**Background**

We supply research groups, exhibition halls and visitor centres. They ask for a full-size bipedal humanoid robot that walks among adult visitors, greets them, and can be opened and programmed by its owner. Robots of this size are usually too heavy for two people to handle and too costly for these customers. Venues dress the robot themselves.

**Goals**

- Walk on level indoor floors at 1.3 m/s or more.
- Stand 1.6 m tall in its walking stance, knees bent.
- Run 5 hours on a charge at a mean draw of 180 W, and recharge overnight. The supply is 48 V.
- Carry 1 kg on each arm, and reach at least 450 mm from the shoulder. It points, waves and touches; it need not grasp.
- Weigh no more than 35 kg, so that two people can lift it.

**Constraints**

- Volume: 50 a year.
- Build cost: about €45,000 each.
- Visitors stand within arm's reach. What touches them must be soft, and the knees must not trap an adult's finger.
- A button on the body and a radio stop must each remove drive power, even if one switching device fails.
- An attendant seats the robot or hangs it up before switching it off. The hoist takes two DIN 580 M8 eye bolts at the shoulders.
- It wears ordinary laced shoes, EU size 40.
- Dry indoor air, 5 to 35 °C, with ordinary dust.
- The maker is a precision machine shop with an assembly bench. Two fitters build each robot, and no more than €5,000 can go into moulds and dies for the whole product.

The designer's answer:

**What one leg has to carry**

1. **I aim for 30 kg, not 35.** With 2 kg on the arms, 30 kg weighs 314 N. Tipping onto the foot plate's toe, 172 mm ahead of the ankle, takes 314 × 0.172 = 54 N m. At 35 kg it would take 62 N m, and a larger ankle drive would add mass again.

2. **Nineteen axes.** There is one at the waist, five in each leg and four in each arm. Ankle roll would add two drives at the worst place for weight. I leave it out, and the hips do the sideways balancing. The neck is fixed. Grasping isn't asked for, so foam balls replace fingers, which saves cost and is soft to touch.

**Keeping motors out of the lower leg**

3. **The knee and ankle are driven from above.** An ankle motor with its reducer and bearing weighs 0.64 kg. At the ankle, 762 mm below the hip, it adds 0.64 × 0.762² = 0.37 kg m² to the swinging leg. In the thigh, 125 mm below the hip, it adds 0.01. The knee drive sits beside the hip pitch drive, with the thigh's neck between the two drums.

4. **Ropes, not push-rods.** A push-rod on a crank has half its lever left 60° from mid travel, and the knee turns 120°. A rope on round wheels keeps its lever. The knee's sheave lies on the hip pitch axis, so hip motion doesn't change the rope's length. The controller must allow for the drive angle that hip motion adds.

5. **Fibre slings of 4 mm.** Peak pulls are 90/0.0415 = 2,170 N at the knee, 55/0.030 = 1,830 N in the thigh and 55/0.026 = 2,120 N in the shin. The slings break at 14,000 N and the turnbuckles at 13,000 N, six times the greatest pull. Preload above half the peak pull would add to it, so it must be set below that. The smallest wheel is 13 rope diameters across, where this fibre asks 8 to 10. A 4 mm steel rope, at some 20 diameters, would want 80 mm wheels, and the shin is only 64 mm deep at the ankle.

**One drive in three sizes**

6. **Frameless motor, 25:1 planetary reducer, crossed-roller output bearing.** The knee's 690°/s is 115 rpm, so the motor turns at 2,875 rpm. A 100:1 strain-wave gear would need 11,500 rpm. One design in three sizes serves the cost aim: four large, seven medium and eight small drives share their layout, and the leg drives share a bearing size and a board. Continuous torque is motor rating × 25 × 0.94; current limits set the peaks.

| Axis | Needed, N m | Rated / peak |
|---|---|---|
| Hip roll, on one leg | 314 × 0.095 = 30 | 29.3 / 60 |
| Hip pitch, on one leg, knee 180 mm ahead of the hip | 57 | 39.9 / 80 |
| Knee, on one leg, 180 mm lever | 57 | 39.9 / 90 |
| Ankle, on the toe's tip | 54 | 29.3 / 55 |
| Shoulder, payload alone | 9.81 × 0.502 = 4.9 | 7.7 / 18 |
| Elbow and arm yaw, payload alone | 9.81 × 0.262 = 2.6 | 7.7 / 9 |

   Waist and hip yaw carry no weight upright; they get 30 and 35 N m for turning. The yaw bearing sees pitch and roll together as tilt, √(80² + 60²) = 100 N m, against a catalogue 205. The knee drive's reaction and the weight, which acts 86 mm ahead of the yaw axis, can add to that: even without shock, up to √((80 + 90 + 314 × 0.086)² + 60²) = 206 N m. That is over the rating, so the yaw drive needs a larger bearing, or the controller must cap the hip pitch and knee torques together; a load test follows. The reducers' peak ratings must be confirmed with their supplier.

7. **No brakes.** The attendant seats or hangs the robot first, so 19 brakes would be mass and cost for nothing in planned use.

**A skeleton from plate, bar and tube**

8. **Highly loaded joints and wheels are 7075; tube and housings are 6061.** The thigh spar is milled from plate, and a screwed brace closes it into a box. The shin is a 30 × 30 × 2 tube with bonded fittings. Even 90 N m gives 90,000/1,961 mm³ = 46 MPa of bending in its plain section, and the shin tendon's pull adds 2,120/224 mm² = 9 MPa of compression and, 9.7 mm off the tube's axis, 10 MPa of sideways bending. The alloy yields at some 275 MPa, but the M3 holes and the bonds must still be worked out for fatigue.

9. **Unequal knee bearings.** The two tendons and a shin thrust of twice the robot's weight put up to about 2,500 N on the outer bearing or 2,240 N on the inner. A 16004 (static rating 4.05 kN) and a 6904 (3.65 kN) leave a factor of about 1.6.

10. **The torso is a bolted box round the battery.** Two 2.5 mm plates stand 80 mm apart, joined by floor, deck and side webs. A load-bearing skin would have to come off with the load on it whenever the electronics need service. The hoist's eye bolts screw into sleeves whose collars bear under the deck.

11. **Skins are sintered PA12, mostly 2 mm thick.** Moulds for some twenty shells would far exceed €5,000. Sintering also gives screw tabs and undercuts without tools. At the back of the knee a web divides the slot into gaps of 7.5 and 8.6 mm, but ISO 13857 reckons with a finger reaching up to 80 mm into slots of over 8 mm. The forearm comes nearest to visitors, and its carbon tube and aluminium socket are hard, so a foam tube with a 9 mm wall covers both. It ends 20 mm short of the ball, which leaves a groove for a strap.

**Power, stopping and leads**

12. **A 1,086 Wh pack.** Five hours at 180 W is 900 Wh, and with 15% held back the pack needs 900/0.85 = 1,059 Wh. With 5 Ah cells it would hold 940 Wh and last 4.4 h. Cells of 5.8 Ah have the same 21700 size, so 52 of them fit the same case and hold 52 × 5.8 × 3.6 = 1,086 Wh, for some 0.2 kg more. It charges in place at 4 A, so 23.2 Ah takes about six hours. A quick-change pack would need a door through the frame.

13. **Two switches in series.** The button and the radio each have contacts in two channels. One channel drops a contactor, the other a transistor stage. Either switch alone removes drive power.

14. **Leads run from drive to drive.** Each leg has two chains and each arm one. Keyed plugs are clamped on legs and waist and tied on the arms. A 10 mm sleeved loop crosses each hip; only an encoder lead crosses the knee.

**Making it**

- Plates and fittings: milled, with inside corners rounded for the cutter.
- Housings, flanges and wheels: turned, so bearing seats share an axis. Each ankle pulley is reamed with its own lug and stays with it.
- Torso frame plates: laser-cut.
- Shells, fillers and clamps: sintered in PA12.
- Ball hands: foamed in one small two-part mould, the only moulded piece.
- Bought: motors, reducers, bearings, slings, battery, computer, sensors, carbon tubes, foam tubes and shoes.

**Putting it together and servicing it**

1. Build and test each drive on the bench.
2. Fit the waist drive to the pelvis.
3. Build the thigh, idler, shin and foot; lay and tension the ankle's two tendons, then close the thigh box.
4. Add the hip drums, lay the knee's tendon, then fit the guards, the bridge with its yaw drive, the roll housing and the leg's shells.
5. Hang the legs on the pelvis and put on their shoes.
6. Build the torso from its floor up to the shoulder yoke, slide in the battery from the left, then add the other shells, the arms and the head.

To change the battery, the chest, back and belly shells and the left web come off. Tendons are adjusted with the leg shells off; replacing the knee's also means opening the hip block.

**Check against the brief**

- Height 1.6 m: met, 1,598 mm with knees bent; about 67 mm more with straight legs.
- Mass 35 kg: met as drawn, with 4 kg left for the foam cover and finger guards. The specification is 31 kg: 30.3 kg by my piece-by-piece estimate, and 0.7 kg allowed for cables. The leg loads in this text are worked out for 30 kg and grow by 33/32, or 3%. The toe's tip then asks 33 × 9.81 × 0.172 = 56 N m of the ankle, more than its peak of 55, so the controller must keep the load off the toe's tip: at 35 kg and full payload, within 55/(37 × 9.81) = 0.152 m of the ankle.
- Speed 1.3 m/s: to be tested. A 0.65 m step in 0.5 s asks about 100°/s of the hip on average, which is set for 800.
- Five hours: met with a new pack and 15% held back, 1,086 × 0.85/180 = 5.1 h. The 180 W is to be measured, and the cells' supplier must state their fade and confirm short peaks of 15 A from each, as the 60 A fuse allows the four in parallel.
- Overnight charge and 48 V: met.
- Payload 1 kg: elbow met. The ball has no hook, so the load hangs from a strap in the groove behind it. The outstretched arm's own weight brings the shoulder close to its rating, so holding time is to be tested.
- Reach 450 mm: met, 502 mm to the ball's centre.
- Shoes and eye bolts: met. The foot is 249 mm long, a size 40 last 267 mm, and each eye bolt is rated for 140 kg straight up.
- Stops: met in layout, to be tested. An emergency stop while walking lets the robot fall. Among visitors it must therefore walk in slings, from its shoulder eye bolts to a spreader bar wider than the padded head, under a trolley on an overhead rail, that hold it upright when the legs give way; the deck has to be checked for the jerk, and the rail limits where it can walk, which the buyer has yet to be asked about. The slings, bar and rail aren't in the design yet, nor are the foam cover and the finger guards that the next point asks for, and the robot can't be released without them.
- Visitors: missed. Hands and forearms are soft, but upper arms, elbows and shells are hard. The slot behind the knee, the knee's underside, the fold between calf and thigh, the hips and the elbows still need a pinch test. Upper arms, elbows and shells must get a foam cover, and each gap that closes at those joints must stay wider than a finger at the joint's stop or be shut off by a bellows. What that costs in mass, travel and cooling has to be worked out.
- Environment: the drives' output bearings and the bearings in the knee's cheeks are sealed, the thigh's needle bearing and the ropes are not, and the 6902 bearings must be ordered with seals; heat, also under clothes, and dust are to be tested.
- Cost €45,000: not costed. The common drive, printed skins, ball hands and missing ankle roll serve it, but a priced parts list is needed.
- Moulds €5,000: not shown. The ball hands' mould needs a quote, and the foam cover may need another.
- Volume: 50 a year is about one robot a week; whether two fitters manage that has to be worked out in hours.

Weak spots that stay open: standing on one bent leg with full payload asks 57 N m each of the knee and hip pitch drives against 39.9 continuous, and slightly exceeds the hip roll's rating too, so it must be brief; how long the windings stand it has to be worked out. With the load on the ball of the foot, the same pose would ask 314 × 0.316 = 99 N m of the hip pitch drive, more than its peak of 80, so the controller must avoid it. The idler's 6902 bearings carry 2,120 N at a full push of the toes, against about 2.2 kN, with no margin for shock, so the idler needs bearings of a higher static rating. Rope life needs a rig test. Whenever drive power has been off, even after a stop, 15 axes must creep to their stops to find their position, with the robot seated or hung up.

design.py (build123d, millimetres) builds the pieces and their assembly, and ends with product, the parts list, where each made piece names the folder of its shop programs. Part 1 of 5:

FILE: design.py
"""Tendon-driven walking humanoid with 19 axes. It faces -y, and its left side is +x."""

import functools
import math
from collections import defaultdict
from dataclasses import dataclass

from build123d import *


# ---- Skeleton
WAIST_Z = 921
HIP_X, ROLL_Z = 95, 881
YAW_Y = 74  # the yaw axis stands in the tail of the hip drums
YAW_TO_PITCH, HIP_DROP = 86, 108
THIGH, SHIN, ANKLE_HEIGHT = 382, 380, 78
SHOULDER_X, SHOULDER_Z = 177, 1291
UPPER_ARM, FOREARM = 240, 262
LEFT, RIGHT = 1, -1

LEG_POSE = {LEFT: dict(roll=2, yaw=-4, pitch=20), RIGHT: dict(roll=-3.5, yaw=-7, pitch=26)}
ARM_POSE = {LEFT: dict(pitch=-28.5, roll=18, yaw=3, elbow=87), RIGHT: dict(pitch=-29, roll=18, yaw=4, elbow=87)}
RANGES = {"waist": (-60, 60), "hip roll": (-20, 35), "hip yaw": (-35, 35), "hip pitch": (-35, 100), "knee": (0, 120), "ankle": (-40, 40),
          "shoulder pitch": (-60, 150), "shoulder roll": (-10, 110), "arm yaw": (-90, 90), "elbow": (0, 120)}
OVERRUN = 1.5  # from the end of a range to its metal stop

# ---- Fits and fastenings. Screws in metal are class 10.9, set with medium thread-locking compound
LEAD_IN, SLIP, GLUE = 0.4, 0.04, 0.05
K5, N7, NOSE_FIT, KNURL = 0.004, 0.01, 0.003, 0.08  # interference of a bearing's journal, of its seat, and of a sun gear's nose and knurled shank
BONDED_SEAT = 0.02  # play round the rotor's front bearing, filled with retaining compound: the balls keep all but 0.002 of their own
THREAD_PITCH = {2: 0.4, 2.5: 0.45, 3: 0.5, 4: 0.7, 5: 0.8, 6: 1, 8: 1.25}
CLEARANCE = {2: 2.4, 2.5: 2.9, 3: 3.4, 4: 4.5, 5: 5.5, 6: 6.6, 8: 9}  # ISO 273, medium
SUNK_HEAD = 2.24  # ISO 10642, head over thread
WALL, SEAM = 2, 0.4  # printed shells, and the gap between two of them
PAD, TAB, TAB_WIDTH, HEAD_SEAT = 4, 5, 7, 2.2  # a shell screw passes a pad of one shell into a tab of the next

# ---- Joint drives. z = 0 is the housing's face
PLATE, LINK_FACE, PILOT, LINK = 5, 6, 1.5, 6  # plate that carries a drive; face, recess and thickness of the link on its flange
LIP, BEARING_END = 3, -5  # the output bearing stands out of the housing, as the pilot in the plate
ROLLER_FIT, CRUSH = 0.03, 0.03  # its seat stays tight at 60 C; plate and flange are faced to the measured bearing, and each nips one ring
HUB_TOP, GEAR_STEP, GEAR_END, BULKHEAD = 2, -15, -20, 2  # the carrier's hub, the ends of both gear stages, and the wall that the reducer is pinned to
MOTOR_FRONT, WINDING, WINDING_GAP = -21, 3.5, 0.5  # the stator's iron, and the potted coil heads at each end of it
SHIELD, SHIELD_RIM, SHIELD_HUB, SHIELD_BOSS, SHIELD_SCREW_Z, SHIELD_PLAY = 2, 5.5, 9, 17, 3.3, 0.06
POST, BOARD, CAP, CAP_FLOOR, GAP_PAD = 2.5, 1.6, 11, 1, 2
SUN_SHANK, PIN_PROUD = 6, 2.5
MAGNET, TAIL_BEARING = (5, 2), "687"  # the magnet is flush with the shaft's end and 2 clear of the bearing's steel: 50 mT at the sensor, which takes 35 to 70
DRIVE_SOCKET, SOCKET_MOUTH, SOCKET_Y = (12, 14, 5.6), -19, 7.5  # XT30PW 2+2, lying on the board with its mouth toward the rim
SOCKET_ROW, SOCKET_PINS, SOCKET_DRILL = 10, (4.6, -0.4), 1.8  # its two power pins
PLUG_GRIP, PLUG_NOSE, CAP_WINDOW, LEAD_HEIGHT = 9, 7, 16, 2.9
CLAMP_X, CLAMP_HALF, CLAMP_GROOVE, CLAMP_SEAT, CLAMP_SHELF = -34.5, 12.5, (6.2, 5.5), 2.7, 4  # the clamp stands behind both plugs, and squeezes their 6 mm leads by 0.5
LATCH, LATCH_BARB, LATCH_TAIL, TIE = (12, 2), 0.7, (4, 6), (2.5, 1)  # an arm's plug snaps in behind a barb, and its lead is tied into a notch of the barb's tail
ENCODER_PLUG = (8, 24)
TRACK_DEPTH = {3: 2.5, 4: 3.5}  # a cap screw's head runs in a track of the link, whose ends are the joint's stops


@dataclass(frozen=True)
class Drive:
    name: str
    d: float  # housing round the motor
    neck: float  # housing round the reducer
    bore: float  # crossed-roller bearing, 16 larger outside and 8 wide
    flange: float
    stator: float
    gap: float  # the stator's bore
    hub: float  # the rotor's bore
    stack: float
    modules: tuple  # of the first and the second gear stage
    nose_bearing: str  # the rotor's front bearing, in the carrier's hub
    mount: tuple  # screws into the housing: size, circle, count, first angle
    screw: int  # screws into the output
    screws: int
    output_circle: float
    pin: float
    key_hole: float  # reamed in the bulkhead for the ring gear's pins; the gear's rim alone centres it
    board: float
    posts: tuple  # angles of the board's posts
    phases: tuple  # the motor leads' pads on the board: x, spacing
    motor: tuple  # rated and peak torque, N m
    grams: tuple  # bearing, reducer, stator, rotor

    bearing = property(lambda s: s.bore + 16)
    rollers = property(lambda s: s.bore + 7)
    lip = property(lambda s: s.bore + 11)
    carrier = property(lambda s: s.output_circle + 1.5 * s.screw + 0.5)
    reducer = property(lambda s: s.bearing - 1)
    sun = property(lambda s: SUN_TEETH * s.modules[0])
    nose = property(lambda s: RING_TEETH * s.modules[0] + 3)
    key_circle = property(lambda s: s.reducer - s.pin - 2)
    mount_length = property(lambda s: PLATE + 2 * s.mount[0] + 1)
    shield = property(lambda s: s.d - 4)
    dish = property(lambda s: s.shield - 6)
    back = property(lambda s: MOTOR_FRONT - s.stack)
    shield_z = property(lambda s: s.back - WINDING - WINDING_GAP)
    end = property(lambda s: s.shield_z - SHIELD)
    post_circle = property(lambda s: s.board - 7)
    cap = property(lambda s: s.board + 5)


# Bearings RA5008 (C0 7.2 kN, 205 N m of tilt against the hip's 100) and RB2008 (3.1 kN, 42 N m against the shoulder's 18)
LARGE = Drive("Large", 94, 83, 50, 54, 88, 60, 50, 14, (0.6, 0.8), "684", (4, 75, 6, 30), 4, 6, 40, 5, 5.1, 62, (0, 120, 240), (14.5, 7), (1.7, 4.8), (80, 250, 290, 70))
MEDIUM = Drive("Medium", 76, 78, 50, 44, 70, 44, 34, 20, (0.5, 0.8), "684", (3, 72, 8, 0), 4, 6, 30, 5, 5.1, 62, (0, 120, 240), (14.5, 7), (1.25, 4), (80, 220, 270, 72))
SMALL = Drive("Small", 48, 48, 20, 24, 43, 25, 18, 14, (0.3, 0.4), "683", (3, 42, 4, 45), 3, 4, 13, 2.5, 2.5, 42, (90, 270), (12, 5), (0.33, 0.8), (40, 70, 80, 18))
SUN_TEETH, RING_TEETH = 18, 72  # both stages, each with three planets of 27 teeth
RATIO, GEAR_EFFICIENCY = (1 + RING_TEETH // SUN_TEETH) ** 2, 0.94

# ---- Pelvis and waist
PELVIS_D, PELVIS_Z, PELVIS_ARM, EAR_D = 90, (867, 903), 15, 50
RING_CIRCLE, RING_FLAT = 83.5, 80
COLUMN_D, COLUMN_FOOT, COLUMN_CIRCLE, COLUMN_PILOT = 68, 76, 59, 52
ARCH_R, ARCH_Y, ARCH_WALL, ARCH_SCREW, ARCH_SEAMS = 41, (5, 100), 1.6, (22.5, 0), (34, 83)
CRADLE_D, CRADLE_LENGTH, RIB_X, RIBS = MEDIUM.neck + 0.6, 40, 24, ((-15, 34), (-24, 48), (-33, 76), (-37, 90))  # the ribs' steps: top, end

# ---- Hip block, about the pitch axis
DRUM_R, DRUM_GAP, DRUM_END, DRUM_BEVEL, DRUM_SEAM = 50.5, 17, 76.5, 13, 37
DRUM_FACE = DRUM_GAP + PLATE
YAW_FACE = 56
TAIL = ((0, 0, DRUM_R), (76, 10, 16), (76, 30, 16), (58, 44, 16), (16, 30, 30))  # the outline wraps these circles
BRIDGE_SCREWS, BRIDGE_DOWELS, DOWEL = [(21, 53), (39.5, 53), (39.5, 36)], [(12, 52), (40, 44.5)], (5, 45)
CHEEK_RIB, RIB_SPAN = 9, (12, 112)  # under the cover a rib hugs the drive between these angles, and leads its tilt into the bridge's screws
YAW_COLLAR, CHEEK_EDGE, PITCH_STOP_R = 84, 44.5, 45
COVER_SCREWS, COVER_PAD = [(DRUM_FACE + CHEEK_RIB, 30.5, 44.5), (DRUM_FACE, 54, -16)], 3.6
PORT, PORT_SLOT = 16, (7, 16)  # a lead's plug passes each of its ways, and the grommets are slit

# ---- Leg frame and tendons
SPAR_X, SPAR_HALF, SPAR_END, SPAR_WEB, HUB_R = (-16, 4), 20, -330, 3, 46
ANKLE_DRIVE_Z, SHEAVE_WIDTH = -125, {"Knee": 10, "Ankle": 12}
NEEDLE_CUP, NEEDLE_RING = (18, 24, 12), (15, 18, 12.5)  # HK1812 (C0 17 kN) in the thigh's hub, on an LR15x18x12.5 on the knee sheave's stub
CUP_FIT, RING_FIT, HUB_BORE = 0.03, 0.02, 16  # R6, as a drawn cup asks in light metal; the hub's bore is smaller than the ring, and so shuts it in
BRACE_X, BRACE_Z, BRACE_WALL, BRACE_ROOM = -32.5, (-265, -71), 2.5, (-251, -179)  # closes the spar into a box
BRACE_SCREWS = [(y, z) for y in (-12, 12) for z in (-78, -172, -258)]
GUARD_WALL, GUARD_Z, GUARD_PAD, GUARD_SCREWS = 1.4, (-67.5, 12), 3, [(24, -52), (24, -62)]
# Each tendon is two pre-stretched slings of LCP fibre that pull against each other, with an eye at each end. They break at 14 kN, 6.5 times their pull at peak torque
ROPE, KNEE_WHEEL, THIGH_WHEEL, SHIN_WHEEL, RIM = 4, 41.5, 30, 26, 2  # radii to the rope's middle: 21, 15 and 13 rope diameters across, where fibre asks 8 to 10
KNEE_PLANE, THIGH_PLANES, SHIN_PLANE = 11, (-20.7, -25.3), -9.7  # where they run; the thigh's front and rear sling wind on side by side
TENDON_PIN, TENDON_EYE, PIN_SINK, IDLER_PIN_R = 5, 2.5, 5, 21  # an eye lies in a slot of the rim, round a hardened pin through both its walls
PIN_HOLE = TENDON_PIN - 0.02  # a stock undersize reamer, so that the m6 pin is always tight
SLOT_CUTTER, SLOT_SHOULDER, SLOT_PLAY = 45, 8, 0.3
AXLE, AXLE_HEAD, AXLE_BORE, SPACER, EYE, EYE_R, SHIN_HALF = 15, (19, 2), (11, 24), 8.5, 8, 22, 5
AXLE_SHORT, AXLE_FLAT = 1.2, (8, 0.8)  # its stack may come out 0.64 under; a set screw on the flat turns it with the shin
CHEEK_BOSS, CHEEK_PLATE, CHEEK_SEAT, CHEEK_SCREWS = 14, 4, 3, [(0, -301), (-7, -321), (7, -321)]
KNEE_FORK = (SPAR_X[0] - CHEEK_BOSS, SPAR_X[1] + CHEEK_BOSS)
KNEE_BEARINGS, KNEE_SEATS, KNEE_SEAT_FIT = ("6904", "16004"), (9, 9.25), 0.02  # in the inner and the outer cheek: C0 3.65 and 4.05 kN; the depths of their seats, N7
EYE_WALL, EYE_LIP, OUTER_EYE, OUTER_PLATE, ENCODER_WALL = 3, 0.8, 14, 6, 4
JOURNAL, KNEE_HEAD, KNEE_CAP = 20, (23, 3), (2, 1.2)  # a sleeve fills each of these bearings; the axle's head and its cap (flange, spigot) clamp their inner rings
ANKLE_FORK = SHIN_HALF + SPACER
KNEE_CIRCLE, EYE_CIRCLE, PULLEY_DOWEL, WHEEL_HOLES, WHEEL_DISH = 40, 35, (4, 14), (9.5, 65), 52
KNEE_NOSE, KNEE_HORN = (8, 33), 42  # the spar's nose (half width, tip from the axis) meets two horns of the shin
KNEE_WEB, KNEE_SLOT = 2, (-12.5, 5.6)  # a web before the rear horn parts the shell's slot into two gaps of 8, which take no finger
ANKLE_STOP, ANKLE_STOP_R = (8, 40), 34  # a pin across the lugs meets two more, and holds the shin tendon's eyes
SHIN_TUBE, SHIN_WALL, SHIN_TUBE_Z, SHIN_PLUGS = 30, 2, (-342, -71), (32, 24)
THIGH_POSTS, SHIN_POSTS, SHIN_SPAR_HALF = (-190, -240), (-130, -290), SHIN_TUBE / 2
SOLE, SOLE_HALF, FOOT_PLATE, LUG_SCREW = 16, 46, 5, 14
TOE_FILLER, TOE_SCREWS = (-176, -56), [(0, -72), (0, -140)]
HEEL_FILLER, HEEL_HEIGHT, HEEL_SCREWS = (42, 76), 50, [(-11, 49), (11, 49)]
INSOLE = SOLE - ANKLE_HEIGHT

# ---- Sculpted skins. A row: place along the link, half width, front, back
THIGH_ROWS = ((-432, 16, -11, 11), (-424, 31, -29, 29), (-407, 42, -43, 43), (-382, 45, -49, 49), (-349, 44, -49, 51), (-314, 37, -48, 48),
              (-280, 37, -49, 49), (-240, 45, -56, 51), (-198, 52, -63, 55), (-152, 58, -68, 60), (-108, 60, -68, 64), (-68, 58, -60, 66))
SHIN_ROWS = ((-356, 27, -32, 32), (-245, 34, -38, 40), (-130, 42, -45, 48), (-43, 46, -50, 52))
HEAD_ROWS = ((1380, 13, -96, -58), (1385, 23, -103, -34), (1395, 35, -110, 0), (1411, 48, -117, 38), (1436, 62, -123, 66), (1470, 73, -125, 86),
             (1505, 77, -127, 90), (1540, 73, -117, 83), (1570, 58, -94, 62), (1590, 36, -63, 29), (1598, 12, -30, -4))
SHOE_ROWS = ((-184, 12, 12), (-174, 27, 22), (-155, 38, 29), (-128, 44, 35), (-100, 43, 46), (-70, 40, 62), (-40, 37, 72), (-5, 37, 72),
             (30, 37, 71), (56, 32, 70), (71, 20, 64), (76, 7, 52))  # place, half width, height over the sole
THIGH_FULL, SHIN_FULL, HEAD_FULL, SHOE_FULL = 2.4, 2.8, 2.2, 2.8  # 2 is an ellipse
COLLAR_LINE = ((-80, -87), (-55, -89), (-20, -101), (25, -108), (80, -108))  # edges of the white thigh shell, from the side
KNEE_LINE = ((-70, -269), (-45, -274), (-15, -284), (25, -290), (70, -290))
THIGH_SPLIT, SHIN_SPLIT, LOOP_PORT, SCREW_DISH = 14, 3, (12, -90), 14
CALF_Y, CALF_LAND = 25, (0, -53, 39)  # where the knee's hollow begins, and the circle, from behind, that gives its inner edge a land
COLLAR_SCOOP = (42, 2, 74)  # under each hip drum: inner edge, middle, radius
FACE_LINE = ((-140, 1545), (-92, 1535), (-92, 1496), (-83, 1488), (-72, 1468), (-61, 1441), (-47, 1425), (-30, 1420), (-30, 1370))
TEMPLE_FLUTE, CHEEK_SEAM, BROW_LINES = ((-85, 1501), (-73, 1492), (-61, 1468), (-45, 1445), (-24, 1434)), ((-100, 1456), (-60, 1449)), (1492, 1500, 1508)
EYE_X, EYE_Z, EYE_Y, EYE_D = 33, 1467, -104, 28
NECK_Y, NECK_D, NECK_TOP, NECK_CIRCLE, NECK_SCREW_Z = 10, 56, 1432, 38, 1423

# ---- Torso skin: each facet of the left half passes through three corners
BELT = ((50, -96, 1098), (92, -34, 1117), (92, 56, 1144), (70, 76, 1150))
BADGE = ((20, -111, 1236), (46, -111, 1190), (8, -111, 1124))
ARMPIT = (124, -78, 1257)
CHEST_FACETS = {
    "badge": BADGE, "throat": (BADGE[0], (0, -88, 1300), (32, -88, 1300)), "breast": (BADGE[0], BADGE[1], (112, -72, 1314)),
    "rib": (BADGE[1], ARMPIT, BELT[0]), "midriff": (BELT[0], (0, -96, 1098), (0, -111, 1124)), "flank": (ARMPIT, BELT[0], BELT[1]),
    "side": (BELT[1], BELT[2], (124, 9, 1226)), "shoulder": (ARMPIT, (124, 80, 1257), (121, 0, 1329)), "slope": ((121, -70, 1328), (121, 60, 1328), (40, 0, 1342)),
    "nape": ((0, 100, 1280), (50, 100, 1280), (0, 66, 1336)), "back": ((0, 100, 1200), (50, 100, 1200), (0, 100, 1280)),
    "loin": (BELT[3], (0, 76, 1150), (0, 100, 1205)), "blade": (BELT[2], BELT[3], (122, 87, 1233))}
BELLY_FACETS = {
    "front": (BELT[0], (0, -96, 1098), (0, -72, 980)), "corner": (BELT[0], (32, -72, 980), (58, -64, 980)), "flank": (BELT[0], BELT[1], (85, -24, 985)),
    "side": (BELT[1], BELT[2], (85, 20, 985)), "blade": (BELT[2], BELT[3], (85, 58, 987)), "back": (BELT[3], (0, 76, 1150), (0, 72, 985))}
NECKLINE = ((32, 1300), (68, 1325), (112, 1314), (140, 1314))
ARMHOLE = ((-87, 1320), (-87, 1261), (9, 1223), (36, 1223), (86, 1233), (70, 1320))
BREAST_EDGE = ((110, 1324), (121, 1277), (121, 1245))  # the armhole's seam from the front, where it runs squarely through the wall
HEM = ((-110, 968), (-66, 974), (-24, 985), (110, 985))
CHEST_SPLIT, TRAY_Z, ARMHOLE_X, PANEL_X = 33, 956, 100, 117
HANGER, HANGER_TOP, HANGER_WASHER, HANGER_D = (80, 9), 1342, (27, 4), 13
BACK_Y, STOP_WALL, STOP_AT, SWITCH_AT, RESET_AT, JACK_AT = 100, 4, (66, 1250), (-66, 1258), (-45, 1243), (-66, 1228)

# ---- Torso frame and what it carries
FLOOR_Z, DECK_Z, SHELF, DECK = 962, 1319, 6, 6
FRAME_Y, FRAME, FRAME_HALF = (-32, 48), 2.5, 70
SHOULDER_FACE, SHOULDER_PLATE_HALF = 99, 28
FLOOR_SCREWS, DECK_SCREWS, SHOULDER_SCREWS = (-62, -42, 42, 62), (-50, 50), (-18, 18)
WEB_SCREWS, WEB_BAR = (1012, 1112, 1212), 5  # a lattice on each side makes a box of the two frame plates
BATTERY, BATTERY_SCREWS = (138, 79.6, 186), [(-62, 1146), (62, 1146)]  # 52 cells 21700 in seven staggered columns, in a hard case with inserts
BATTERY_Z, RAIL_SCREWS = 1000, [(-61, -6), (61, -6)]  # on its rails it slides out level, over the tray's tabs, once the left web is off
COMPUTER, COMPUTER_Z, COMPUTER_HOLES = (104, 90, 36), 1231, (90, 76)  # the heads of its lower screws stay 4 above the battery
POWER_BOARD, POWER_Z, POWER_HOLES, STANDOFF = (134, 96), 1240, (120, 48), 8
SENSOR_Z, RADIO_Z, SMALL_BOX_HOLES, FAN_Z, FAN_HOLES = 990, 1288, 24, 1225, 40
CONTACTOR, CONTACTOR_Y, RESISTOR, RESISTOR_Y = (44, 40, 32), -6, (62, 22, 14), -20  # the deck is the brake resistor's heat sink, 119 above the battery
TRAY_SCREWS = [(-56, 8), (56, 8)]
KEY_HOLE = 7  # lets a straight key through one frame plate, or through the tray, to the screws behind it

# ---- Arm, about the shoulder's roll axis
ARM_FACE, SADDLE_SPAN, SADDLE_SCREW, STAY = 26, (9, 32), (17, 26), 3
ROLL_SADDLE, ELBOW_SADDLE = 52, 41
ARM_YAW_Z, STRAP_HALF, STRAP_HEAD, STRAP_SCREW, STRAP_THREAD, HEAD_HUB = -88, 18, 25, 13.5, 5, 4
HUB_D, SHOULDER_STOP_R, CHEEK_R, CHEEK_REACH, CHEEK_SCREW = 60, 28.5, 21, 48, 15
BAR, TUBE_D, SOCKET, BALL_D = 8, 28, 34, 58
FOREARM_PAD = (46, 165)  # foam tube's outside and length: it ends 20 short of the ball, for the payload's strap
BAR_Z = BAR / 2 - CHEEK_REACH
SLEEVE_ROWS = ((-96, -21, 34, 23), (-128, -24, 35, 31), (-202, -21, 34, 24))  # place, inner side, outer side, half depth
SLEEVE_SCREW_Z, SLEEVE_PORT_Z, SLEEVE_RIBS = -114, -191, (-140, -152, -164, -176)

X, Y, Z = Vector(1, 0, 0), Vector(0, 1, 0), Vector(0, 0, 1)
SIDE_VIEW, FRONT_VIEW = Plane.YZ, Plane.XZ
CUT, KEEP = Mode.SUBTRACT, Mode.INTERSECT
STANDING = (Align.CENTER, Align.CENTER, Align.MIN)

# ---- Where each drive's face lies on its link
WAIST_DRIVE = Plane((0, 0, WAIST_Z), -Y, Z)
ROLL_DRIVE = Plane((0, ARCH_Y[0] + PLATE, 0), X, -Y)
YAW_DRIVE = Plane((0, YAW_TO_PITCH, YAW_FACE), -Y, Z)
YAW_OUTPUT = Plane((0, YAW_Y, YAW_FACE - HIP_DROP), -Y, Z)
PITCH_DRIVE = Plane((-DRUM_FACE, 0, 0), -Y, X)
KNEE_DRIVE = Plane((DRUM_FACE, 0, 0), -Y, -X)
ANKLE_DRIVE = Plane((SPAR_X[0] + PLATE, 0, ANKLE_DRIVE_Z), -Z, -X)
SHOULDER_DRIVE = Plane((SHOULDER_FACE - SHOULDER_X, 0, 0), Z, X)
ARM_ROLL_DRIVE = Plane((0, -ARM_FACE, 0), -Z, -Y)
ARM_YAW_DRIVE = Plane((0, 0, ARM_YAW_Z), X, -Z)
ELBOW_DRIVE = Plane((ARM_FACE, 0, 0), -Z, X)
ANKLE_MOTOR = Plane(ANKLE_DRIVE.origin, Y - Z, -X)  # turned on by one screw, so that its plug has room

# ---- Stops: the angles of the cap screws on a drive's face, and their tracks (face, screw, radius, from, to)
MIDDLE = {kind: sum(ends) / 2 for kind, ends in RANGES.items()}
SWING = {kind: ends[1] - MIDDLE[kind] + OVERRUN for kind, ends in RANGES.items()}
STOPS = {"waist": (180,), "hip roll": (135, 225, 315, 45), "hip yaw": (180,), "arm yaw": (135, 225)}
EARS = [Plane((side * HIP_X, ROLL_DRIVE.origin.Y, ROLL_Z), X * side, -Y) for side in (LEFT, RIGHT)]
ROLL_IN, ROLL_OUT = MIDDLE["hip roll"] - SWING["hip roll"], MIDDLE["hip roll"] + SWING["hip roll"]
CHEEK_TRACK = 75  # an arm cheek has a track on each side of its tail, one for each arm
STRAP_STOPS = {"Roll": polar(CHEEK_R, 90 + MIDDLE["shoulder roll"] - CHEEK_TRACK), "Elbow": polar(CHEEK_R, 180 - MIDDLE["elbow"] + CHEEK_TRACK)}
TRACKS = {
    "Arm cheek": [(Plane.XY, 3, CHEEK_R, way * CHEEK_TRACK - SWING["elbow"], way * CHEEK_TRACK + SWING["elbow"]) for way in (1, -1)],
    "Waist column": [(Plane((0, 0, 0), Y, Z), 3, MEDIUM.mount[1] / 2, -SWING["waist"], SWING["waist"])],
    "Pelvis": [(ear, 3, MEDIUM.mount[1] / 2, *sorted((side * (angle + ROLL_IN), side * (angle + ROLL_OUT)))) for side, ear in zip((LEFT, RIGHT), EARS) for angle in STOPS["hip roll"][:2]],
    "Thigh spar": [(Plane(PITCH_DRIVE.origin, Z, X), 4, PITCH_STOP_R, -SWING["hip pitch"], SWING["hip pitch"])],
    "Shoulder hub": [(Plane(SHOULDER_DRIVE.origin, -Y, X), 3, SHOULDER_STOP_R, -SWING["shoulder pitch"], SWING["shoulder pitch"])]}


# ======== Sketches and features

def outline(*corners):
    """A polygon; a corner's third number is its radius."""
    with BuildSketch() as sketch:
        points = [c[:2] for c in corners]
        clockwise = sum(a[0] * b[1] - a[1] * b[0] for a, b in zip(points, points[1:] + points[:1])) < 0
        Polygon(*(points[::-1] if clockwise else points), align=None)
        for x, y, radius in (c for c in corners if len(c) > 2):
            fillet(sketch.vertices().sort_by_distance((x, y, 0))[0], radius)
    return sketch.sketch


def both_sides(*corners):
    """A polygon from its right half."""
    return outline(*corners, *[(-c[0], *c[1:]) for c in corners[::-1]])


def panel(x0, x1, y0, y1, radius=0):
    return outline(*[(x, y, radius) if radius else (x, y) for x, y in ((x0, y0), (x1, y0), (x1, y1), (x0, y1))])


def rounds(*circles):
    """Circles (x, y, radius), each joined to the next by its tangents."""
    with BuildSketch() as sketch:
        for x, y, radius in circles:
            with Locations((x, y)):
                Circle(radius)
        for (x0, y0, r0), (x1, y1, r1) in zip(circles, circles[1:]):
            way, spread = math.atan2(y1 - y0, x1 - x0), math.acos((r0 - r1) / math.hypot(x1 - x0, y1 - y0))
            ends = ((x0, y0, r0, way - spread), (x1, y1, r1, way - spread), (x1, y1, r1, way + spread), (x0, y0, r0, way + spread))
            add(outline(*[(x + r * math.cos(a), y + r * math.sin(a)) for x, y, r, a in ends]))
    return sketch.sketch


def port_slot(x, y):
    wide, high = PORT_SLOT
    return panel(x - wide / 2, x + wide / 2, y - high / 2, y + high / 2, 2)


def blend(*shapes, radius=0, less=()):
    """Sketches joined into one, with the cutter's radius in the inside corners."""
    with BuildSketch() as sketch:
        for shape in shapes:
            add(shape)
        for shape in less:
            add(shape, mode=CUT)
        if radius:
            face = sketch.face()
            fillet([v for v in sketch.vertices() if sum(face.is_inside((v.X + x, v.Y + y, 0)) for x, y in circle(0.4, 36, 3)) > 19], radius)
    return sketch.sketch


def circle(d, count, first=None):
    """The places on a bolt circle."""
    first = 180 / count if first is None else first
    return [polar(d / 2, first + 360 * k / count) for k in range(count)]


def corners_of(size, z=0):
    return [(u * size[0] / 2, z + v * size[1] / 2) for u in (-1, 1) for v in (-1, 1)]


def slab(sketch, start, end, on=Plane.XY, mode=Mode.ADD):
    """Extrudes a sketch between two coordinates of the axis that its view looks along."""
    way = -1 if on is FRONT_VIEW else 1
    return extrude(on.offset(way * start) * sketch, abs(end - start), dir=on.z_dir * math.copysign(1, way * (end - start)), mode=mode)


def boss(at, along, d, length, mode=Mode.ADD):
    with Locations(Plane(Vector(at), z_dir=along)):
        Cylinder(d / 2, length, align=STANDING, mode=mode)


def hole(at, along, d, depth):
    boss(at, along, d, depth, CUT)


def mouth(at, along, d, wide):
    with Locations(Plane(Vector(at), z_dir=along)):
        Cone(wide / 2, d / 2, (wide - d) / 2, align=STANDING, mode=CUT)


def seat(at, along, d, depth):
    """A fine-bored seat with its lead-in."""
    hole(at, along, d, depth)
    mouth(at, along, d, d + 2 * LEAD_IN)


def countersunk(at, along, size, depth):
    hole(at, along, CLEARANCE[size], depth)
    mouth(at, along, CLEARANCE[size], SUNK_HEAD * size)


def tapped(at, along, size, depth, blind=True):
    hole(at, along, size, depth)
    if blind:
        hole(at, along, size - THREAD_PITCH[size], depth + 3 * THREAD_PITCH[size])


def turned(*corners, mode=Mode.ADD):
    """Revolves a section about z. A corner is (diameter, z), or (diameter, z, chamfer)."""
    with BuildSketch(Plane.XZ) as section:
        add(outline(*[(c[0] / 2, c[1]) for c in corners]))
        for d, z, length in (c for c in corners if len(c) > 2):
            chamfer(section.vertices().sort_by_distance((d / 2, z, 0))[0], length)
    revolve(section.sketch, Axis.Z, mode=mode)


def ring(bore, d, z0, z1):
    turned((bore, z0), (d, z0), (d, z1), (bore, z1))


def mount_places(drive, stops=()):
    """The screws into a drive's housing, but for those at the angles of its stops."""
    _, d, count, first = drive.mount
    return [at for at in circle(d, count, first) if all(math.dist(at, polar(d / 2, angle)) > 1 for angle in stops)]


def stop_places(drive, stops):
    return [polar(drive.mount[1] / 2, angle) for angle in stops]


def drive_mount(drive, face, stops=()):
    """The bearing's recess with its lip, and the screw holes, of the plate that carries a drive."""
    seat(face.origin, face.z_dir, drive.bearing + SLIP, LIP - CRUSH)
    hole(face.origin, face.z_dir, drive.lip, PLATE)
    for x, y in mount_places(drive, stops):
        countersunk(face.from_local_coords((x, y, PLATE)), -face.z_dir, drive.mount[0], PLATE)
    for x, y in stop_places(drive, stops):
        hole(face.from_local_coords((x, y)), face.z_dir, CLEARANCE[drive.mount[0]], PLATE)


def stop_tracks(link):
    for face, size, radius, start, end in TRACKS[link]:
        with BuildSketch(face.offset(LINK_FACE)) as track:
            with BuildLine():
                arc = CenterArc((0, 0), radius, start, end - start)
            SlotArc(arc, 2 * size)
        extrude(track.sketch, TRACK_DEPTH[size], dir=face.z_dir, mode=CUT)


def flange_mount(drive, face, thick=LINK):
    """The recess, the dowel holes and the screw holes of the link on a drive's flange."""
    seat(face.from_local_coords((0, 0, LINK_FACE)), face.z_dir, drive.flange, PILOT)
    for x, y in circle(drive.output_circle, 2, 0):
        hole(face.from_local_coords((x, y, LINK_FACE)), face.z_dir, drive.pin, thick)
    for x, y in circle(drive.output_circle, drive.screws):
        countersunk(face.from_local_coords((x, y, LINK_FACE + thick)), -face.z_dir, drive.screw, thick)


def shifted(plane, by):
    return Plane(plane.origin + Vector(by), plane.x_dir, plane.z_dir)


def sided(thing, side):
    """A point, direction or plane of the left side, on the side asked for."""
    if isinstance(thing, Plane):
        return Plane(sided(thing.origin, side), sided(thing.x_dir, side), sided(thing.z_dir, side))
    x, y, z = thing
    return Vector(side * x, y, z)


# ======== Skins

def on_row(row, full, angle):
    z, half, front, back = row
    c, s = polar(1, angle)
    reach = (abs(c) ** full + abs(s) ** full) ** (-1 / full)
    return Vector(half * reach * c, (front + back) / 2 + (back - front) / 2 * reach * s, z)


@functools.cache
def sculpt(rows, full, wall=0, ends=(1, 1)):
    """A smooth solid along z through rows. With a wall, the room inside it: an end is shut (1) or open (-1)."""
    sections = []
    for k, (z, half, front, back) in enumerate(rows):
        a, b = rows[max(k - 1, 0)], rows[min(k + 1, len(rows) - 1)]
        lean = math.atan2((b[1] - a[1] + (b[3] - b[2] - a[3] + a[2]) / 2) / 2, b[0] - a[0])
        rise = ends[0] if k == 0 else -ends[1] if k == len(rows) - 1 else math.sin(lean)
        inward = wall * math.cos(lean)
        row = (z + wall * rise, half - inward, front + inward, back - inward)
        sections.append(Wire([Edge.make_spline([on_row(row, full, 97.5 + 15 * i) for i in range(24)], periodic=True, parameters=list(range(25)))]))
    return Solid.make_loft(sections)


def on_skin(rows, full, z, angle):
    a, b = next((a, b) for a, b in zip(rows, rows[1:]) if a[0] <= z <= b[0])
    return on_row([u + (v - u) * (z - a[0]) / (b[0] - a[0]) for u, v in zip(a, b)], full, angle)


def pair(at, normal, root):
    """A shell screw on each side of the middle: its plane on the skin, and how far along x its tab is rooted."""
    way = root - at - normal * normal.dot(root - at)
    return [(sided(Plane(at, way.normalized(), normal), side), way.length) for side in (LEFT, RIGHT)]


def skin_screws(rows, full, at, root):
    """at and root are (z, angle from the side toward the back)."""
    spot = functools.partial(on_skin, rows, full)
    z, angle = at
    normal = (spot(z, angle + 2) - spot(z, angle - 2)).cross(spot(z + 2, angle) - spot(z - 2, angle)).normalized()
    return pair(spot(*at), normal, spot(*root))


def facet(corners):
    a, b, c = map(Vector, corners)
    normal = (b - a).cross(c - a).normalized()
    return Plane(a, z_dir=normal * math.copysign(1, normal.dot(a - Vector(0, 0, 1200))))


def facet_screws(corners, at, way):
    plane = facet(corners)
    at = Vector(at).project_to_plane(plane)
    return pair(at, plane.z_dir, at + Vector(way))


def faceted(facets, bottom, top, wall=0):
    with BuildPart() as part:
        slab(panel(-150, 150, -150, 150), bottom, top)
        for corners in facets.values():
            plane = facet(corners).offset(-wall)
            for side in (LEFT, RIGHT) if abs(plane.z_dir.X) > 1e-6 else (LEFT,):
                split(bisect_by=sided(plane, side), keep=Keep.BOTTOM)
    return part.part


thigh_screws = functools.partial(skin_screws, THIGH_ROWS, THIGH_FULL)
shin_screws = functools.partial(skin_screws, SHIN_ROWS, SHIN_FULL)

# The shell that the screws pass, the shell whose tabs they bite into, and where
SHELL_SCREWS = [
    ("Thigh front", "Thigh collar", thigh_screws((-122, -10), (-96, -10))),
    ("Thigh back", "Thigh collar", thigh_screws((-120, 56), (-102, 56))),
    ("Thigh front", "Knee cover", pair(Vector(37, -4, -272), X, Vector(37, -4, -289))),
    ("Knee cover", "Knee back", thigh_screws((-347, 0), (-347, 23))),
    ("Thigh back", "Knee back", thigh_screws((-280, 54), (-297, 54))),
    ("Roll cover", "Roll lid", pair(Vector(ARCH_R, ARCH_SEAMS[1] - 6, 0), X, Vector(ARCH_R, ARCH_SEAMS[1] + 6, 0))),
    ("Shin front", "Shin back", shin_screws((-96, -14), (-96, 9)) + shin_screws((-330, -12), (-330, 18))),
    ("Shin back", "Shin front", shin_screws((-76, 19), (-76, -3)) + shin_screws((-314, 26), (-314, -4))),
    ("Face mask", "Skull", skin_screws(HEAD_ROWS, HEAD_FULL, (1516, -50), (1521, -39)) + pair(Vector(10, -38, 1387), -Z, Vector(16, -24, 1387))),
    ("Chest", "Yoke", facet_screws(CHEST_FACETS["side"], (119, 20, 1212), (0, 0, 19)) + facet_screws(CHEST_FACETS["throat"], (62, -83, 1314), (-9, 0, 12))),
    ("Back", "Yoke", facet_screws(CHEST_FACETS["side"], (117, 46, 1215), (0, 0, 19)) + facet_screws(CHEST_FACETS["nape"], (62, 81, 1312), (-10, -8, 13))),
    ("Belly back", "Back", facet_screws(BELLY_FACETS["back"], (45, 76, 1138), (0, 0, 18))),
    ("Chest", "Belly front", facet_screws(CHEST_FACETS["midriff"], (20, -103, 1110), (0, 0, -22))),
    ("Belly front", "Tray", facet_screws(BELLY_FACETS["side"], (85, 8, 994), (0, 0, -15)) + facet_screws(BELLY_FACETS["corner"], (50, -67, 984), (0, 0, -16))),
    ("Belly back", "Tray", facet_screws(BELLY_FACETS["side"], (85, 44, 995), (0, 0, -15))),
]


def hollow(name, room, posts=()):
    """Takes the room out of a shell, and leaves its screw pads, its tabs and its posts (at, along, d)."""
    pads = [s for over, _, screws in SHELL_SCREWS if over == name for s in screws]
    tabs = [s for _, under, screws in SHELL_SCREWS if under == name for s in screws]
    with BuildPart() as core:
        add(room)
        for plane, _ in pads:
            hole(plane.from_local_coords((0, 0, -PAD)), plane.z_dir, TAB_WIDTH + 1, 2 * PAD)
        for plane, reach in tabs:
            hole(plane.from_local_coords((reach, 0, -PAD - TAB - 1)), plane.z_dir, TAB_WIDTH + 1, 4 * PAD)
        for at, along, d in posts:
            hole(at, along, d, 70)
    add(core.part, mode=CUT)
    for plane, _ in pads:
        hole(plane.from_local_coords((0, 0, -HEAD_SEAT)), plane.z_dir, 4.8, 2 * PAD)
        hole(plane.origin, -plane.z_dir, 2.6, PAD + 1)
    for plane, reach in tabs:
        slab(rounds((0, 0, TAB_WIDTH / 2), (reach, 0, TAB_WIDTH / 2)), -PAD - TAB, -PAD, plane)
        hole(plane.from_local_coords((0, 0, -PAD)), -plane.z_dir, 1.7, TAB)


def beyond(line, far, gap=0):
    """All that lies between a curved edge, seen from the side, and the height far."""
    points = [(y, z + math.copysign(gap, far - z)) for y, z in line]
    with BuildSketch() as sketch:
        with BuildLine():
            Spline(*points)
            Polyline(points[-1], (points[-1][0], far), (points[0][0], far), points[0])
        make_face()
    return sketch.sketch


def keep_half(y, way):
    split(bisect_by=Plane((0, y + way * SEAM / 2, 0), z_dir=Y * way), keep=Keep.TOP)


def post_holes(half, heights):
    for z in heights:
        hole((0, half, z), Y, CLEARANCE[3], 70)
        hole((0, half + 3, z), Y, 6.6, 70)


# ======== Leg shells

def make_thigh_collar():
    top, (x, y, radius) = THIGH_ROWS[-1][0], COLLAR_SCOOP

    def scooped(wall):
        with BuildPart() as form:
            add(sculpt(THIGH_ROWS, THIGH_FULL, wall))
            for side in (LEFT, RIGHT):
                hole((side * (x - wall), y, 0), X * side, 2 * (radius + wall), 40)
        return form.part

    with BuildPart() as part:
        add(scooped(0))
        slab(beyond(COLLAR_LINE, 0, SEAM), -80, 80, SIDE_VIEW, KEEP)
        hollow("Thigh collar", scooped(WALL))
        slab(panel(-DRUM_GAP, DRUM_GAP, -HUB_R - 1, HUB_R + 1, 1), top - 5, top + 1, mode=CUT)
        hole((-80, *LOOP_PORT), X, PORT, 160)
    return part.part


def thigh_shell(name, way, posts=()):
    with BuildPart() as part:
        add(sculpt(THIGH_ROWS, THIGH_FULL))
        slab(beyond(COLLAR_LINE, 0), -80, 80, SIDE_VIEW, CUT)
        slab(beyond(KNEE_LINE, -500), -80, 80, SIDE_VIEW, CUT)
        keep_half(THIGH_SPLIT, way)
        with BuildPart(mode=CUT):  # a shallow dish round each screw
            for plane in (plane for over, _, screws in SHELL_SCREWS if over == name for plane, _ in screws):
                boss(plane.from_local_coords((0, 0, -PAD)), plane.z_dir, SCREW_DISH, 3 * PAD)
            add(sculpt(THIGH_ROWS, THIGH_FULL, 0.7), mode=CUT)
        hollow(name, sculpt(THIGH_ROWS, THIGH_FULL, WALL), [((0, SPAR_HALF, z), Y, 10) for z in posts])
        post_holes(SPAR_HALF, posts)
    return part.part


def make_thigh_front():
    return thigh_shell("Thigh front", -1)


def make_thigh_back():
    return thigh_shell("Thigh back", 1, THIGH_POSTS)


KNEECAP_ROWS = ((-410, 21, -60, -10), (-384, 24, -63, -10), (-354, 23, -61, -10), (-330, 18, -55, -10))
KNEE_RIDGE_ROWS = ((-334, 17, -50, -12), (-300, 21, -51, -12), (-264, 22, -52, -12))  # the turnbuckle runs behind it
KNEE_SEAM_Z, KNEECAP_SEAM_Z, KNEE_CREASE, KNEE_HOLE, KNEE_ROOF = -324, -386, ((-50, -385), (-24, -397)), (-13, -319), -318


def knee_shell(name, way, slot):
    with BuildPart() as part:
        add(sculpt(THIGH_ROWS, THIGH_FULL))
        if way < 0:
            add(sculpt(KNEE_RIDGE_ROWS, 3))
        slab(beyond(KNEE_LINE, -500, SEAM), -80, 80, SIDE_VIEW, KEEP)
        keep_half(THIGH_SPLIT, way)
        with BuildPart(mode=CUT):
            slab(panel(-70, 70, -70, 70), KNEE_SEAM_Z, KNEE_SEAM_Z + 1)
            slab(rounds(*[(y, z, 0.5) for y, z in KNEE_CREASE]), -70, 70, SIDE_VIEW)
            add(sculpt(THIGH_ROWS, THIGH_FULL, 0.7), mode=CUT)
            add(sculpt(KNEE_RIDGE_ROWS, 3, 0.7), mode=CUT)
        if way < 0:
            with BuildPart():
                add(sculpt(KNEECAP_ROWS, 3))
                with BuildPart(mode=CUT):
                    slab(panel(-70, 70, -70, 70), KNEECAP_SEAM_Z, KNEECAP_SEAM_Z + 1)
                    add(sculpt(KNEECAP_ROWS, 3, 0.7), mode=CUT)
            add(sculpt(KNEECAP_ROWS, 3, WALL), mode=CUT)
            add(sculpt(KNEE_RIDGE_ROWS, 3, WALL, (-1, -1)), mode=CUT)
            hole((-60, *KNEE_HOLE), X, 4, 120)
        hollow(name, sculpt(THIGH_ROWS, THIGH_FULL, WALL))
        if way > 0:  # the slot's walls and roof reach in to the pulley's rim
            with BuildPart():
                slab(panel(THIGH_SPLIT + SEAM / 2, 70, -THIGH - 60, KNEE_ROOF + WALL), min(slot) - WALL, max(slot) + WALL, SIDE_VIEW)
                slab(panel(0, SPAR_HALF + 1, -THIGH, 0), -30, 30, SIDE_VIEW, CUT)
                add(sculpt(THIGH_ROWS, THIGH_FULL, 1), mode=KEEP)
        hole((-PULLEY_FACE - 1, 0, -THIGH), X, 2 * (KNEE_WHEEL + RIM + 0.8), 2 * PULLEY_FACE + 2)
        # only the shin's fitting and tendon swing in this slot; the knee's tendon and its pulley stay under the skin
        slab(outline((-31, -THIGH - 60), (-31, -THIGH), (0, KNEE_ROOF), (70, KNEE_ROOF), (70, -THIGH - 60)), *slot, SIDE_VIEW, CUT)
    return part.part


def make_knee_cover():
    return knee_shell("Knee cover", -1, (KNEE_SLOT[0], -KNEE_SLOT[0]))


def make_left_knee_back():
    return knee_shell("Knee back", 1, KNEE_SLOT)


def make_right_knee_back():
    return knee_shell("Knee back", 1, [-x for x in KNEE_SLOT])

def shin_shell(name, way, posts=()):
    top = SHIN_ROWS[-1][0]
    with BuildPart() as part:
        add(sculpt(SHIN_ROWS, SHIN_FULL))
        keep_half(SHIN_SPLIT, way)
        if way > 0:
            slab(outline((CALF_Y, top + 2), (60, top - 70), (60, top + 2)), -60, 60, SIDE_VIEW, CUT)  # hollow of the knee
            slab(rounds(CALF_LAND), CALF_Y, 60, FRONT_VIEW, CUT)
        hollow(name, sculpt(SHIN_ROWS, SHIN_FULL, WALL, (-1, -1)), [((0, SHIN_SPAR_HALF, z), Y, 10) for z in posts])
        post_holes(SHIN_SPAR_HALF, posts)
    return part.part


def make_shin_front():
    return shin_shell("Shin front", -1)


def make_shin_back():
    return shin_shell("Shin back", 1, SHIN_POSTS)


def last(wall=0):
    """The form of the shoe's upper, with its image under the insole."""
    rows = tuple((y, half, -high, high) for y, half, high in SHOE_ROWS)
    return Plane((0, 0, INSOLE - 1), X, Y) * sculpt(rows, SHOE_FULL, wall)


SHOE_MOUTH, QUARTER_SEAM = (-31, 31, -58, 62, 24), ((-126, 29), (-112, 17), (-92, 12), (-62, 3))
INSTEP, INSTEP_R, LACES = Plane((0, -114, INSOLE + 8), X, (0, *polar(1, 25))), 32, (14, 26, 38, 50, 62)
THROAT, EYESTAY, EYELETS, HEEL_SEAM = 16, ((-122, 80), (-122, 24, 8), (-56, 42, 8), (-56, 80)), (-111, -100, -89, -78, -67), ((44, 3), (30, 52))


def lacing():
    """The tongue with its laces and bow. z runs up the instep, and -y out of it."""
    with BuildPart() as part:
        slab(blend(rounds((0, 0, INSTEP_R)), less=[panel(-40, 40, -14, 40)]), 4, 70)
        for z in LACES:
            slab(blend(rounds((0, -3, INSTEP_R - 0.5)), less=[panel(-40, 40, -26, 40)]), z - 2.5, z + 2.5)
        slab(panel(-THROAT, THROAT, -40, 0), 0, 80, mode=KEEP)
        for side in (LEFT, RIGHT):
            bow = [(side * 6, LACES[-1], 4), (side * 24, LACES[-1] - 12, 8)]
            slab(blend(rounds(*bow), less=[rounds(*[(x, z, radius - 3) for x, z, radius in bow])]), -INSTEP_R - 4.5, -INSTEP_R - 1.5, FRONT_VIEW)
    return part.part


def eyestays():
    """The two flaps over the instep, with their eyelets."""
    rows, lying = tuple((y, half, -high, high) for y, half, high in SHOE_ROWS), Plane((0, 0, INSOLE - 1), X, Y)
    with BuildPart() as part:
        add(last(-1.5))
        slab(outline(*[(y, INSOLE + z, *radius) for y, z, *radius in EYESTAY]), -60, 60, SIDE_VIEW, KEEP)
        slab(panel(-THROAT - 0.2, THROAT + 0.2, -130, -50), INSOLE, 40, mode=CUT)
        for y in EYELETS:
            for spot, _ in skin_screws(rows, SHOE_FULL, (y, -62), (y + 5, -62)):
                eyelet = Plane(lying.location * spot.location)
                boss(eyelet.origin, eyelet.z_dir, 8, 2.6)
                hole(eyelet.offset(0.8).origin, eyelet.z_dir, 4.5, 3)
    return part.part


def make_shoe_lacing():
    with BuildPart() as part:
        add(INSTEP * lacing())
        add(last(), mode=CUT)
        add(eyestays(), mode=CUT)
        slab(panel(*SHOE_MOUTH), INSOLE, 40, mode=CUT)
    return part.part


def make_shoe():
    with BuildPart() as part:
        add(last())
        add(eyestays())
        add(last(2.5), mode=CUT)
        split(bisect_by=Plane.XY.offset(INSOLE), keep=Keep.TOP)
        with BuildPart(mode=CUT):
            for seam in (QUARTER_SEAM, HEEL_SEAM):
                slab(rounds(*[(y, INSOLE + z, 0.8) for y, z in seam]), -60, 60, SIDE_VIEW)
            add(last(0.8), mode=CUT)
        slab(panel(*SHOE_MOUTH), INSOLE + 30, 40, mode=CUT)
        with BuildSketch(Plane.XY.offset(-ANKLE_HEIGHT)) as tread:
            with BuildLine():
                edge = [(half + 2, y + 2 * (y > 40) - 2 * (y < -170)) for y, half, _ in SHOE_ROWS]
                Spline(*edge, *[(-x, y) for x, y in edge[::-1]], periodic=True)
            make_face()
        extrude(tread.sketch, SOLE, dir=Z)
    return part.part


def filler(span, high, screws):
    """A hollow part of the shoe's last, on the foot plate."""
    base = INSOLE + FOOT_PLATE
    with BuildPart() as part:
        add(last(2.7))
        slab(panel(-60, 60, *span), base, INSOLE + high, mode=KEEP)
        with BuildPart(mode=CUT):
            add(last(2.7 + WALL))
            slab(panel(-60, 60, span[0] + WALL, span[1] - WALL), base - 1, INSOLE + high - WALL, mode=KEEP)
            for x, y in screws:
                hole((x, y, base - 2), Z, 8, 90)
        for x, y in screws:
            hole((x, y, base), Z, 2.3, 10)
    return part.part


def make_toe_filler():
    """Toes and instep: the laces close on it."""
    return filler(TOE_FILLER, ANKLE_HEIGHT, TOE_SCREWS)


def make_heel_filler():
    """The shoe's counter grips it."""
    return filler(HEEL_FILLER, HEEL_HEIGHT, HEEL_SCREWS)


# ======== Hip covers

def teardrop(inset=0):
    circles = [(Vector(y, z), radius - inset) for y, z, radius in TAIL]
    normals = [math.degrees(math.atan2((b - a).Y, (b - a).X) - math.acos((ra - rb) / (b - a).length)) for (a, ra), (b, rb) in zip(circles, circles[1:] + circles[:1])]
    with BuildSketch() as sketch:
        with BuildLine():
            arcs = [CenterArc(centre, radius, normals[k - 1], (normals[k] - normals[k - 1]) % 360) for k, (centre, radius) in enumerate(circles)]
            for k, arc in enumerate(arcs):
                Line(arcs[k - 1] @ 1, arc @ 0)
        make_face()
    return sketch.sketch


def drum_form(way, wall=0):
    """The drum and its tail, bevelled at the outer end."""
    shoulder, end = DRUM_END - DRUM_BEVEL - 0.4 * wall, DRUM_END - wall
    with BuildPart() as part:
        slab(teardrop(wall), way * DRUM_FACE, way * shoulder, SIDE_VIEW)
        loft([SIDE_VIEW.offset(way * shoulder) * teardrop(wall), SIDE_VIEW.offset(way * end) * teardrop(wall + end - shoulder)], ruled=True)
    return part.part


def drum_cover(way):
    with BuildPart() as part:
        add(drum_form(way))
        slab(blend(teardrop(-1), less=[teardrop(0.7)]), way * DRUM_SEAM, way * (DRUM_SEAM + 1), SIDE_VIEW, CUT)
        hollow("Drum cover", drum_form(way, WALL), [((way * x, y, z), X * way, 10) for x, y, z in COVER_SCREWS])
        hole((0, YAW_TO_PITCH, -8), Z, YAW_COLLAR + 2, 80)
        for x, y, z in COVER_SCREWS:
            hole((way * x, y, z), X * way, CLEARANCE[3], COVER_PAD)
            hole((way * (x + COVER_PAD), y, z), X * way, 6.4, 70)
        hole(sided(CHAIN_PORT, way) - Y * 4, Y, PORT, 8)
        hole(sided(TAIL_PORT, way) - TAIL_WAY * 6, TAIL_WAY, PORT, 12)
        underside = Plane(sided(TAIL_PORT, way), X, TAIL_WAY)
        for along in DRUM_VENTS:
            slab(panel(-10, 9, along, along + 3.5, 1.5), -6, 2, underside, CUT)
    return part.part


TAIL_PORT, CHAIN_PORT, TAIL_WAY = Vector(52, 74, -11), Vector(52, 92, 20), Vector(0, *polar(1, -55))
DRUM_VENTS = (28, 34, 40, 46, 52, 58)  # slots in the underside, from the tail's port; the warm air leaves by the yaw drive's opening


def make_left_drum_cover():
    return drum_cover(LEFT)


def make_right_drum_cover():
    with BuildPart() as part:
        add(mirror(drum_cover(LEFT), Plane.YZ, mode=Mode.PRIVATE))
    return part.part


ARCH_BASE = YAW_FACE - HIP_DROP + LINK_FACE


def arch(radius, bottom):
    return blend(rounds((0, 0, radius)), panel(-radius, radius, bottom, 0), less=[panel(-50, 50, bottom - 20, bottom)])


def roll_shell(name, way):
    front, bottom = ARCH_Y[0] + PLATE + SEAM, ARCH_BASE + LINK
    slab(arch(ARCH_R, bottom + 0.2), front, ARCH_Y[1], FRONT_VIEW)
    keep_half(ARCH_SEAMS[1], way)
    hollow(name, slab(arch(ARCH_R - ARCH_WALL, bottom), front, ARCH_Y[1] - ARCH_WALL, FRONT_VIEW, Mode.PRIVATE))


def roll_cover(side):
    leads = ROLL_DRIVE.origin.Y - MEDIUM.end + POST + BOARD + LEAD_HEIGHT
    with BuildPart() as part:
        roll_shell("Roll cover", -1)
        slab(blend(arch(ARCH_R + 1, ARCH_BASE), less=[arch(ARCH_R - 0.5, ARCH_BASE - 1)]), ARCH_SEAMS[0], ARCH_SEAMS[0] + 1, FRONT_VIEW, CUT)
        hole((-ARCH_R, *ARCH_SCREW), X, CLEARANCE[3], 2 * ARCH_R)
        slab(rounds((leads, SOCKET_Y + 1, 4.5), (leads, ARCH_BASE, 4.5)), 0, -side * 50, SIDE_VIEW, CUT)  # the cover drops over the leads
    return part.part


def make_roll_lid():
    with BuildPart() as part:
        roll_shell("Roll lid", 1)
        for z in (-24, -16, -8):  # vents
            slab(panel(-26, 26, z, z + 4, 1.5), ARCH_Y[1] - 3, ARCH_Y[1], FRONT_VIEW, CUT)
    return part.part


def make_left_roll_cover():
    return roll_cover(LEFT)


def make_right_roll_cover():
    return roll_cover(RIGHT)


# ======== Torso shells

BELT_PLANE = Plane(BELT[0], z_dir=X.cross(Vector(BELT[3]) - Vector(BELT[0])))


@functools.cache
def chest_form(wall=0):
    return faceted(CHEST_FACETS, 1080 - wall, 1350, wall)


@functools.cache
def belly_form(wall=0):
    return faceted(BELLY_FACETS, TRAY_Z + wall, 1160 + wall, wall)


def yoke_zone(gap=0):
    """What lies over the neckline and round the armholes."""
    with BuildPart() as part:
        for side in (LEFT, RIGHT):
            slab(outline(*[(y + math.copysign(gap, y), z - gap) for y, z in ARMHOLE]), side * (ARMHOLE_X - gap), side * 135, SIDE_VIEW)
        slab(both_sides(*[(x - gap, z) for x, z in BREAST_EDGE]), -130, -66, FRONT_VIEW, CUT)
        slab(both_sides(*[(x, z - gap) for x, z in NECKLINE], (NECKLINE[-1][0], 1360)), -130, 130, FRONT_VIEW)
    return part.part


def make_yoke():
    recess = ((-58, 1316, 10), (-62, 1262, 10), (6, 1243, 10), (66, 1248, 10), (56, 1316, 10))
    with BuildPart() as room:
        add(chest_form(WALL))
        for side in (LEFT, RIGHT):
            slab(outline(*[(y + math.copysign(WALL, y), z + math.copysign(WALL, z - SHOULDER_Z), r) for y, z, r in recess]), side * (PANEL_X - WALL), side * 130, SIDE_VIEW, CUT)
    with BuildPart() as part:
        add(chest_form())
        add(yoke_zone(), mode=KEEP)
        hangers = [(side * HANGER[0], HANGER[1], DECK_Z + DECK) for side in (LEFT, RIGHT)]
        hollow("Yoke", room.part, [(at, Z, 18) for at in hangers])
        for side, at in zip((LEFT, RIGHT), hangers):
            slab(outline(*recess), side * PANEL_X, side * 130, SIDE_VIEW, CUT)
            hole((side * (PANEL_X - 3), 0, SHOULDER_Z), X * side, HUB_D + 3, 20)
            hole((side * (PANEL_X - 0.8), 0, SHOULDER_Z), X * side, HUB_D + 14, 0.8)
            slab(port_slot(ARM_PORT[0], ARM_PORT[1] - 4), side * (PANEL_X - 3), side * 130, SIDE_VIEW, CUT)
            boss((*at[:2], HANGER_TOP - HANGER_WASHER[1]), -Z, HANGER_WASHER[0], 6)
            hole(at, Z, HANGER_D + SEAM, 30)
        hole((0, NECK_Y, DECK_Z), Z, NECK_D + 1, 40)
    return part.part


ARM_PORT = (33, 1269)  # behind and under the hub, where its ear and the arm's cheek never come


def make_hanger_sleeve():
    """Pressed up through the deck, under which its collar bears. Its M8 thread takes the screw, or an eye bolt DIN 580 M8 for hoisting. z = 0 is under the deck."""
    high, fit = HANGER_TOP - HANGER_WASHER[1] - DECK_Z, HANGER_D + 0.04
    with BuildPart() as part:
        turned((0, -3), (HANGER_D + 4, -3), (HANGER_D + 4, 0), (fit, 0), (fit, DECK), (HANGER_D - 0.2, DECK + 1), (HANGER_D - 0.2, high, LEAD_IN), (0, high))
        tapped((0, 0, high), -Z, 8, 13.5)
    return part.part


def make_hanger_washer():
    d, high = HANGER_WASHER
    with BuildPart() as part:
        turned((CLEARANCE[8], 0), (d, 0), (d, high, 1), (CLEARANCE[8], high))
    return part.part


def chest_shell(name, way):
    add(chest_form())
    split(bisect_by=BELT_PLANE.offset(SEAM), keep=Keep.TOP)
    add(yoke_zone(SEAM), mode=CUT)
    keep_half(CHEST_SPLIT, way)
    hollow(name, chest_form(WALL))


BADGE_Z, BADGE_LAMP = 1188, 32
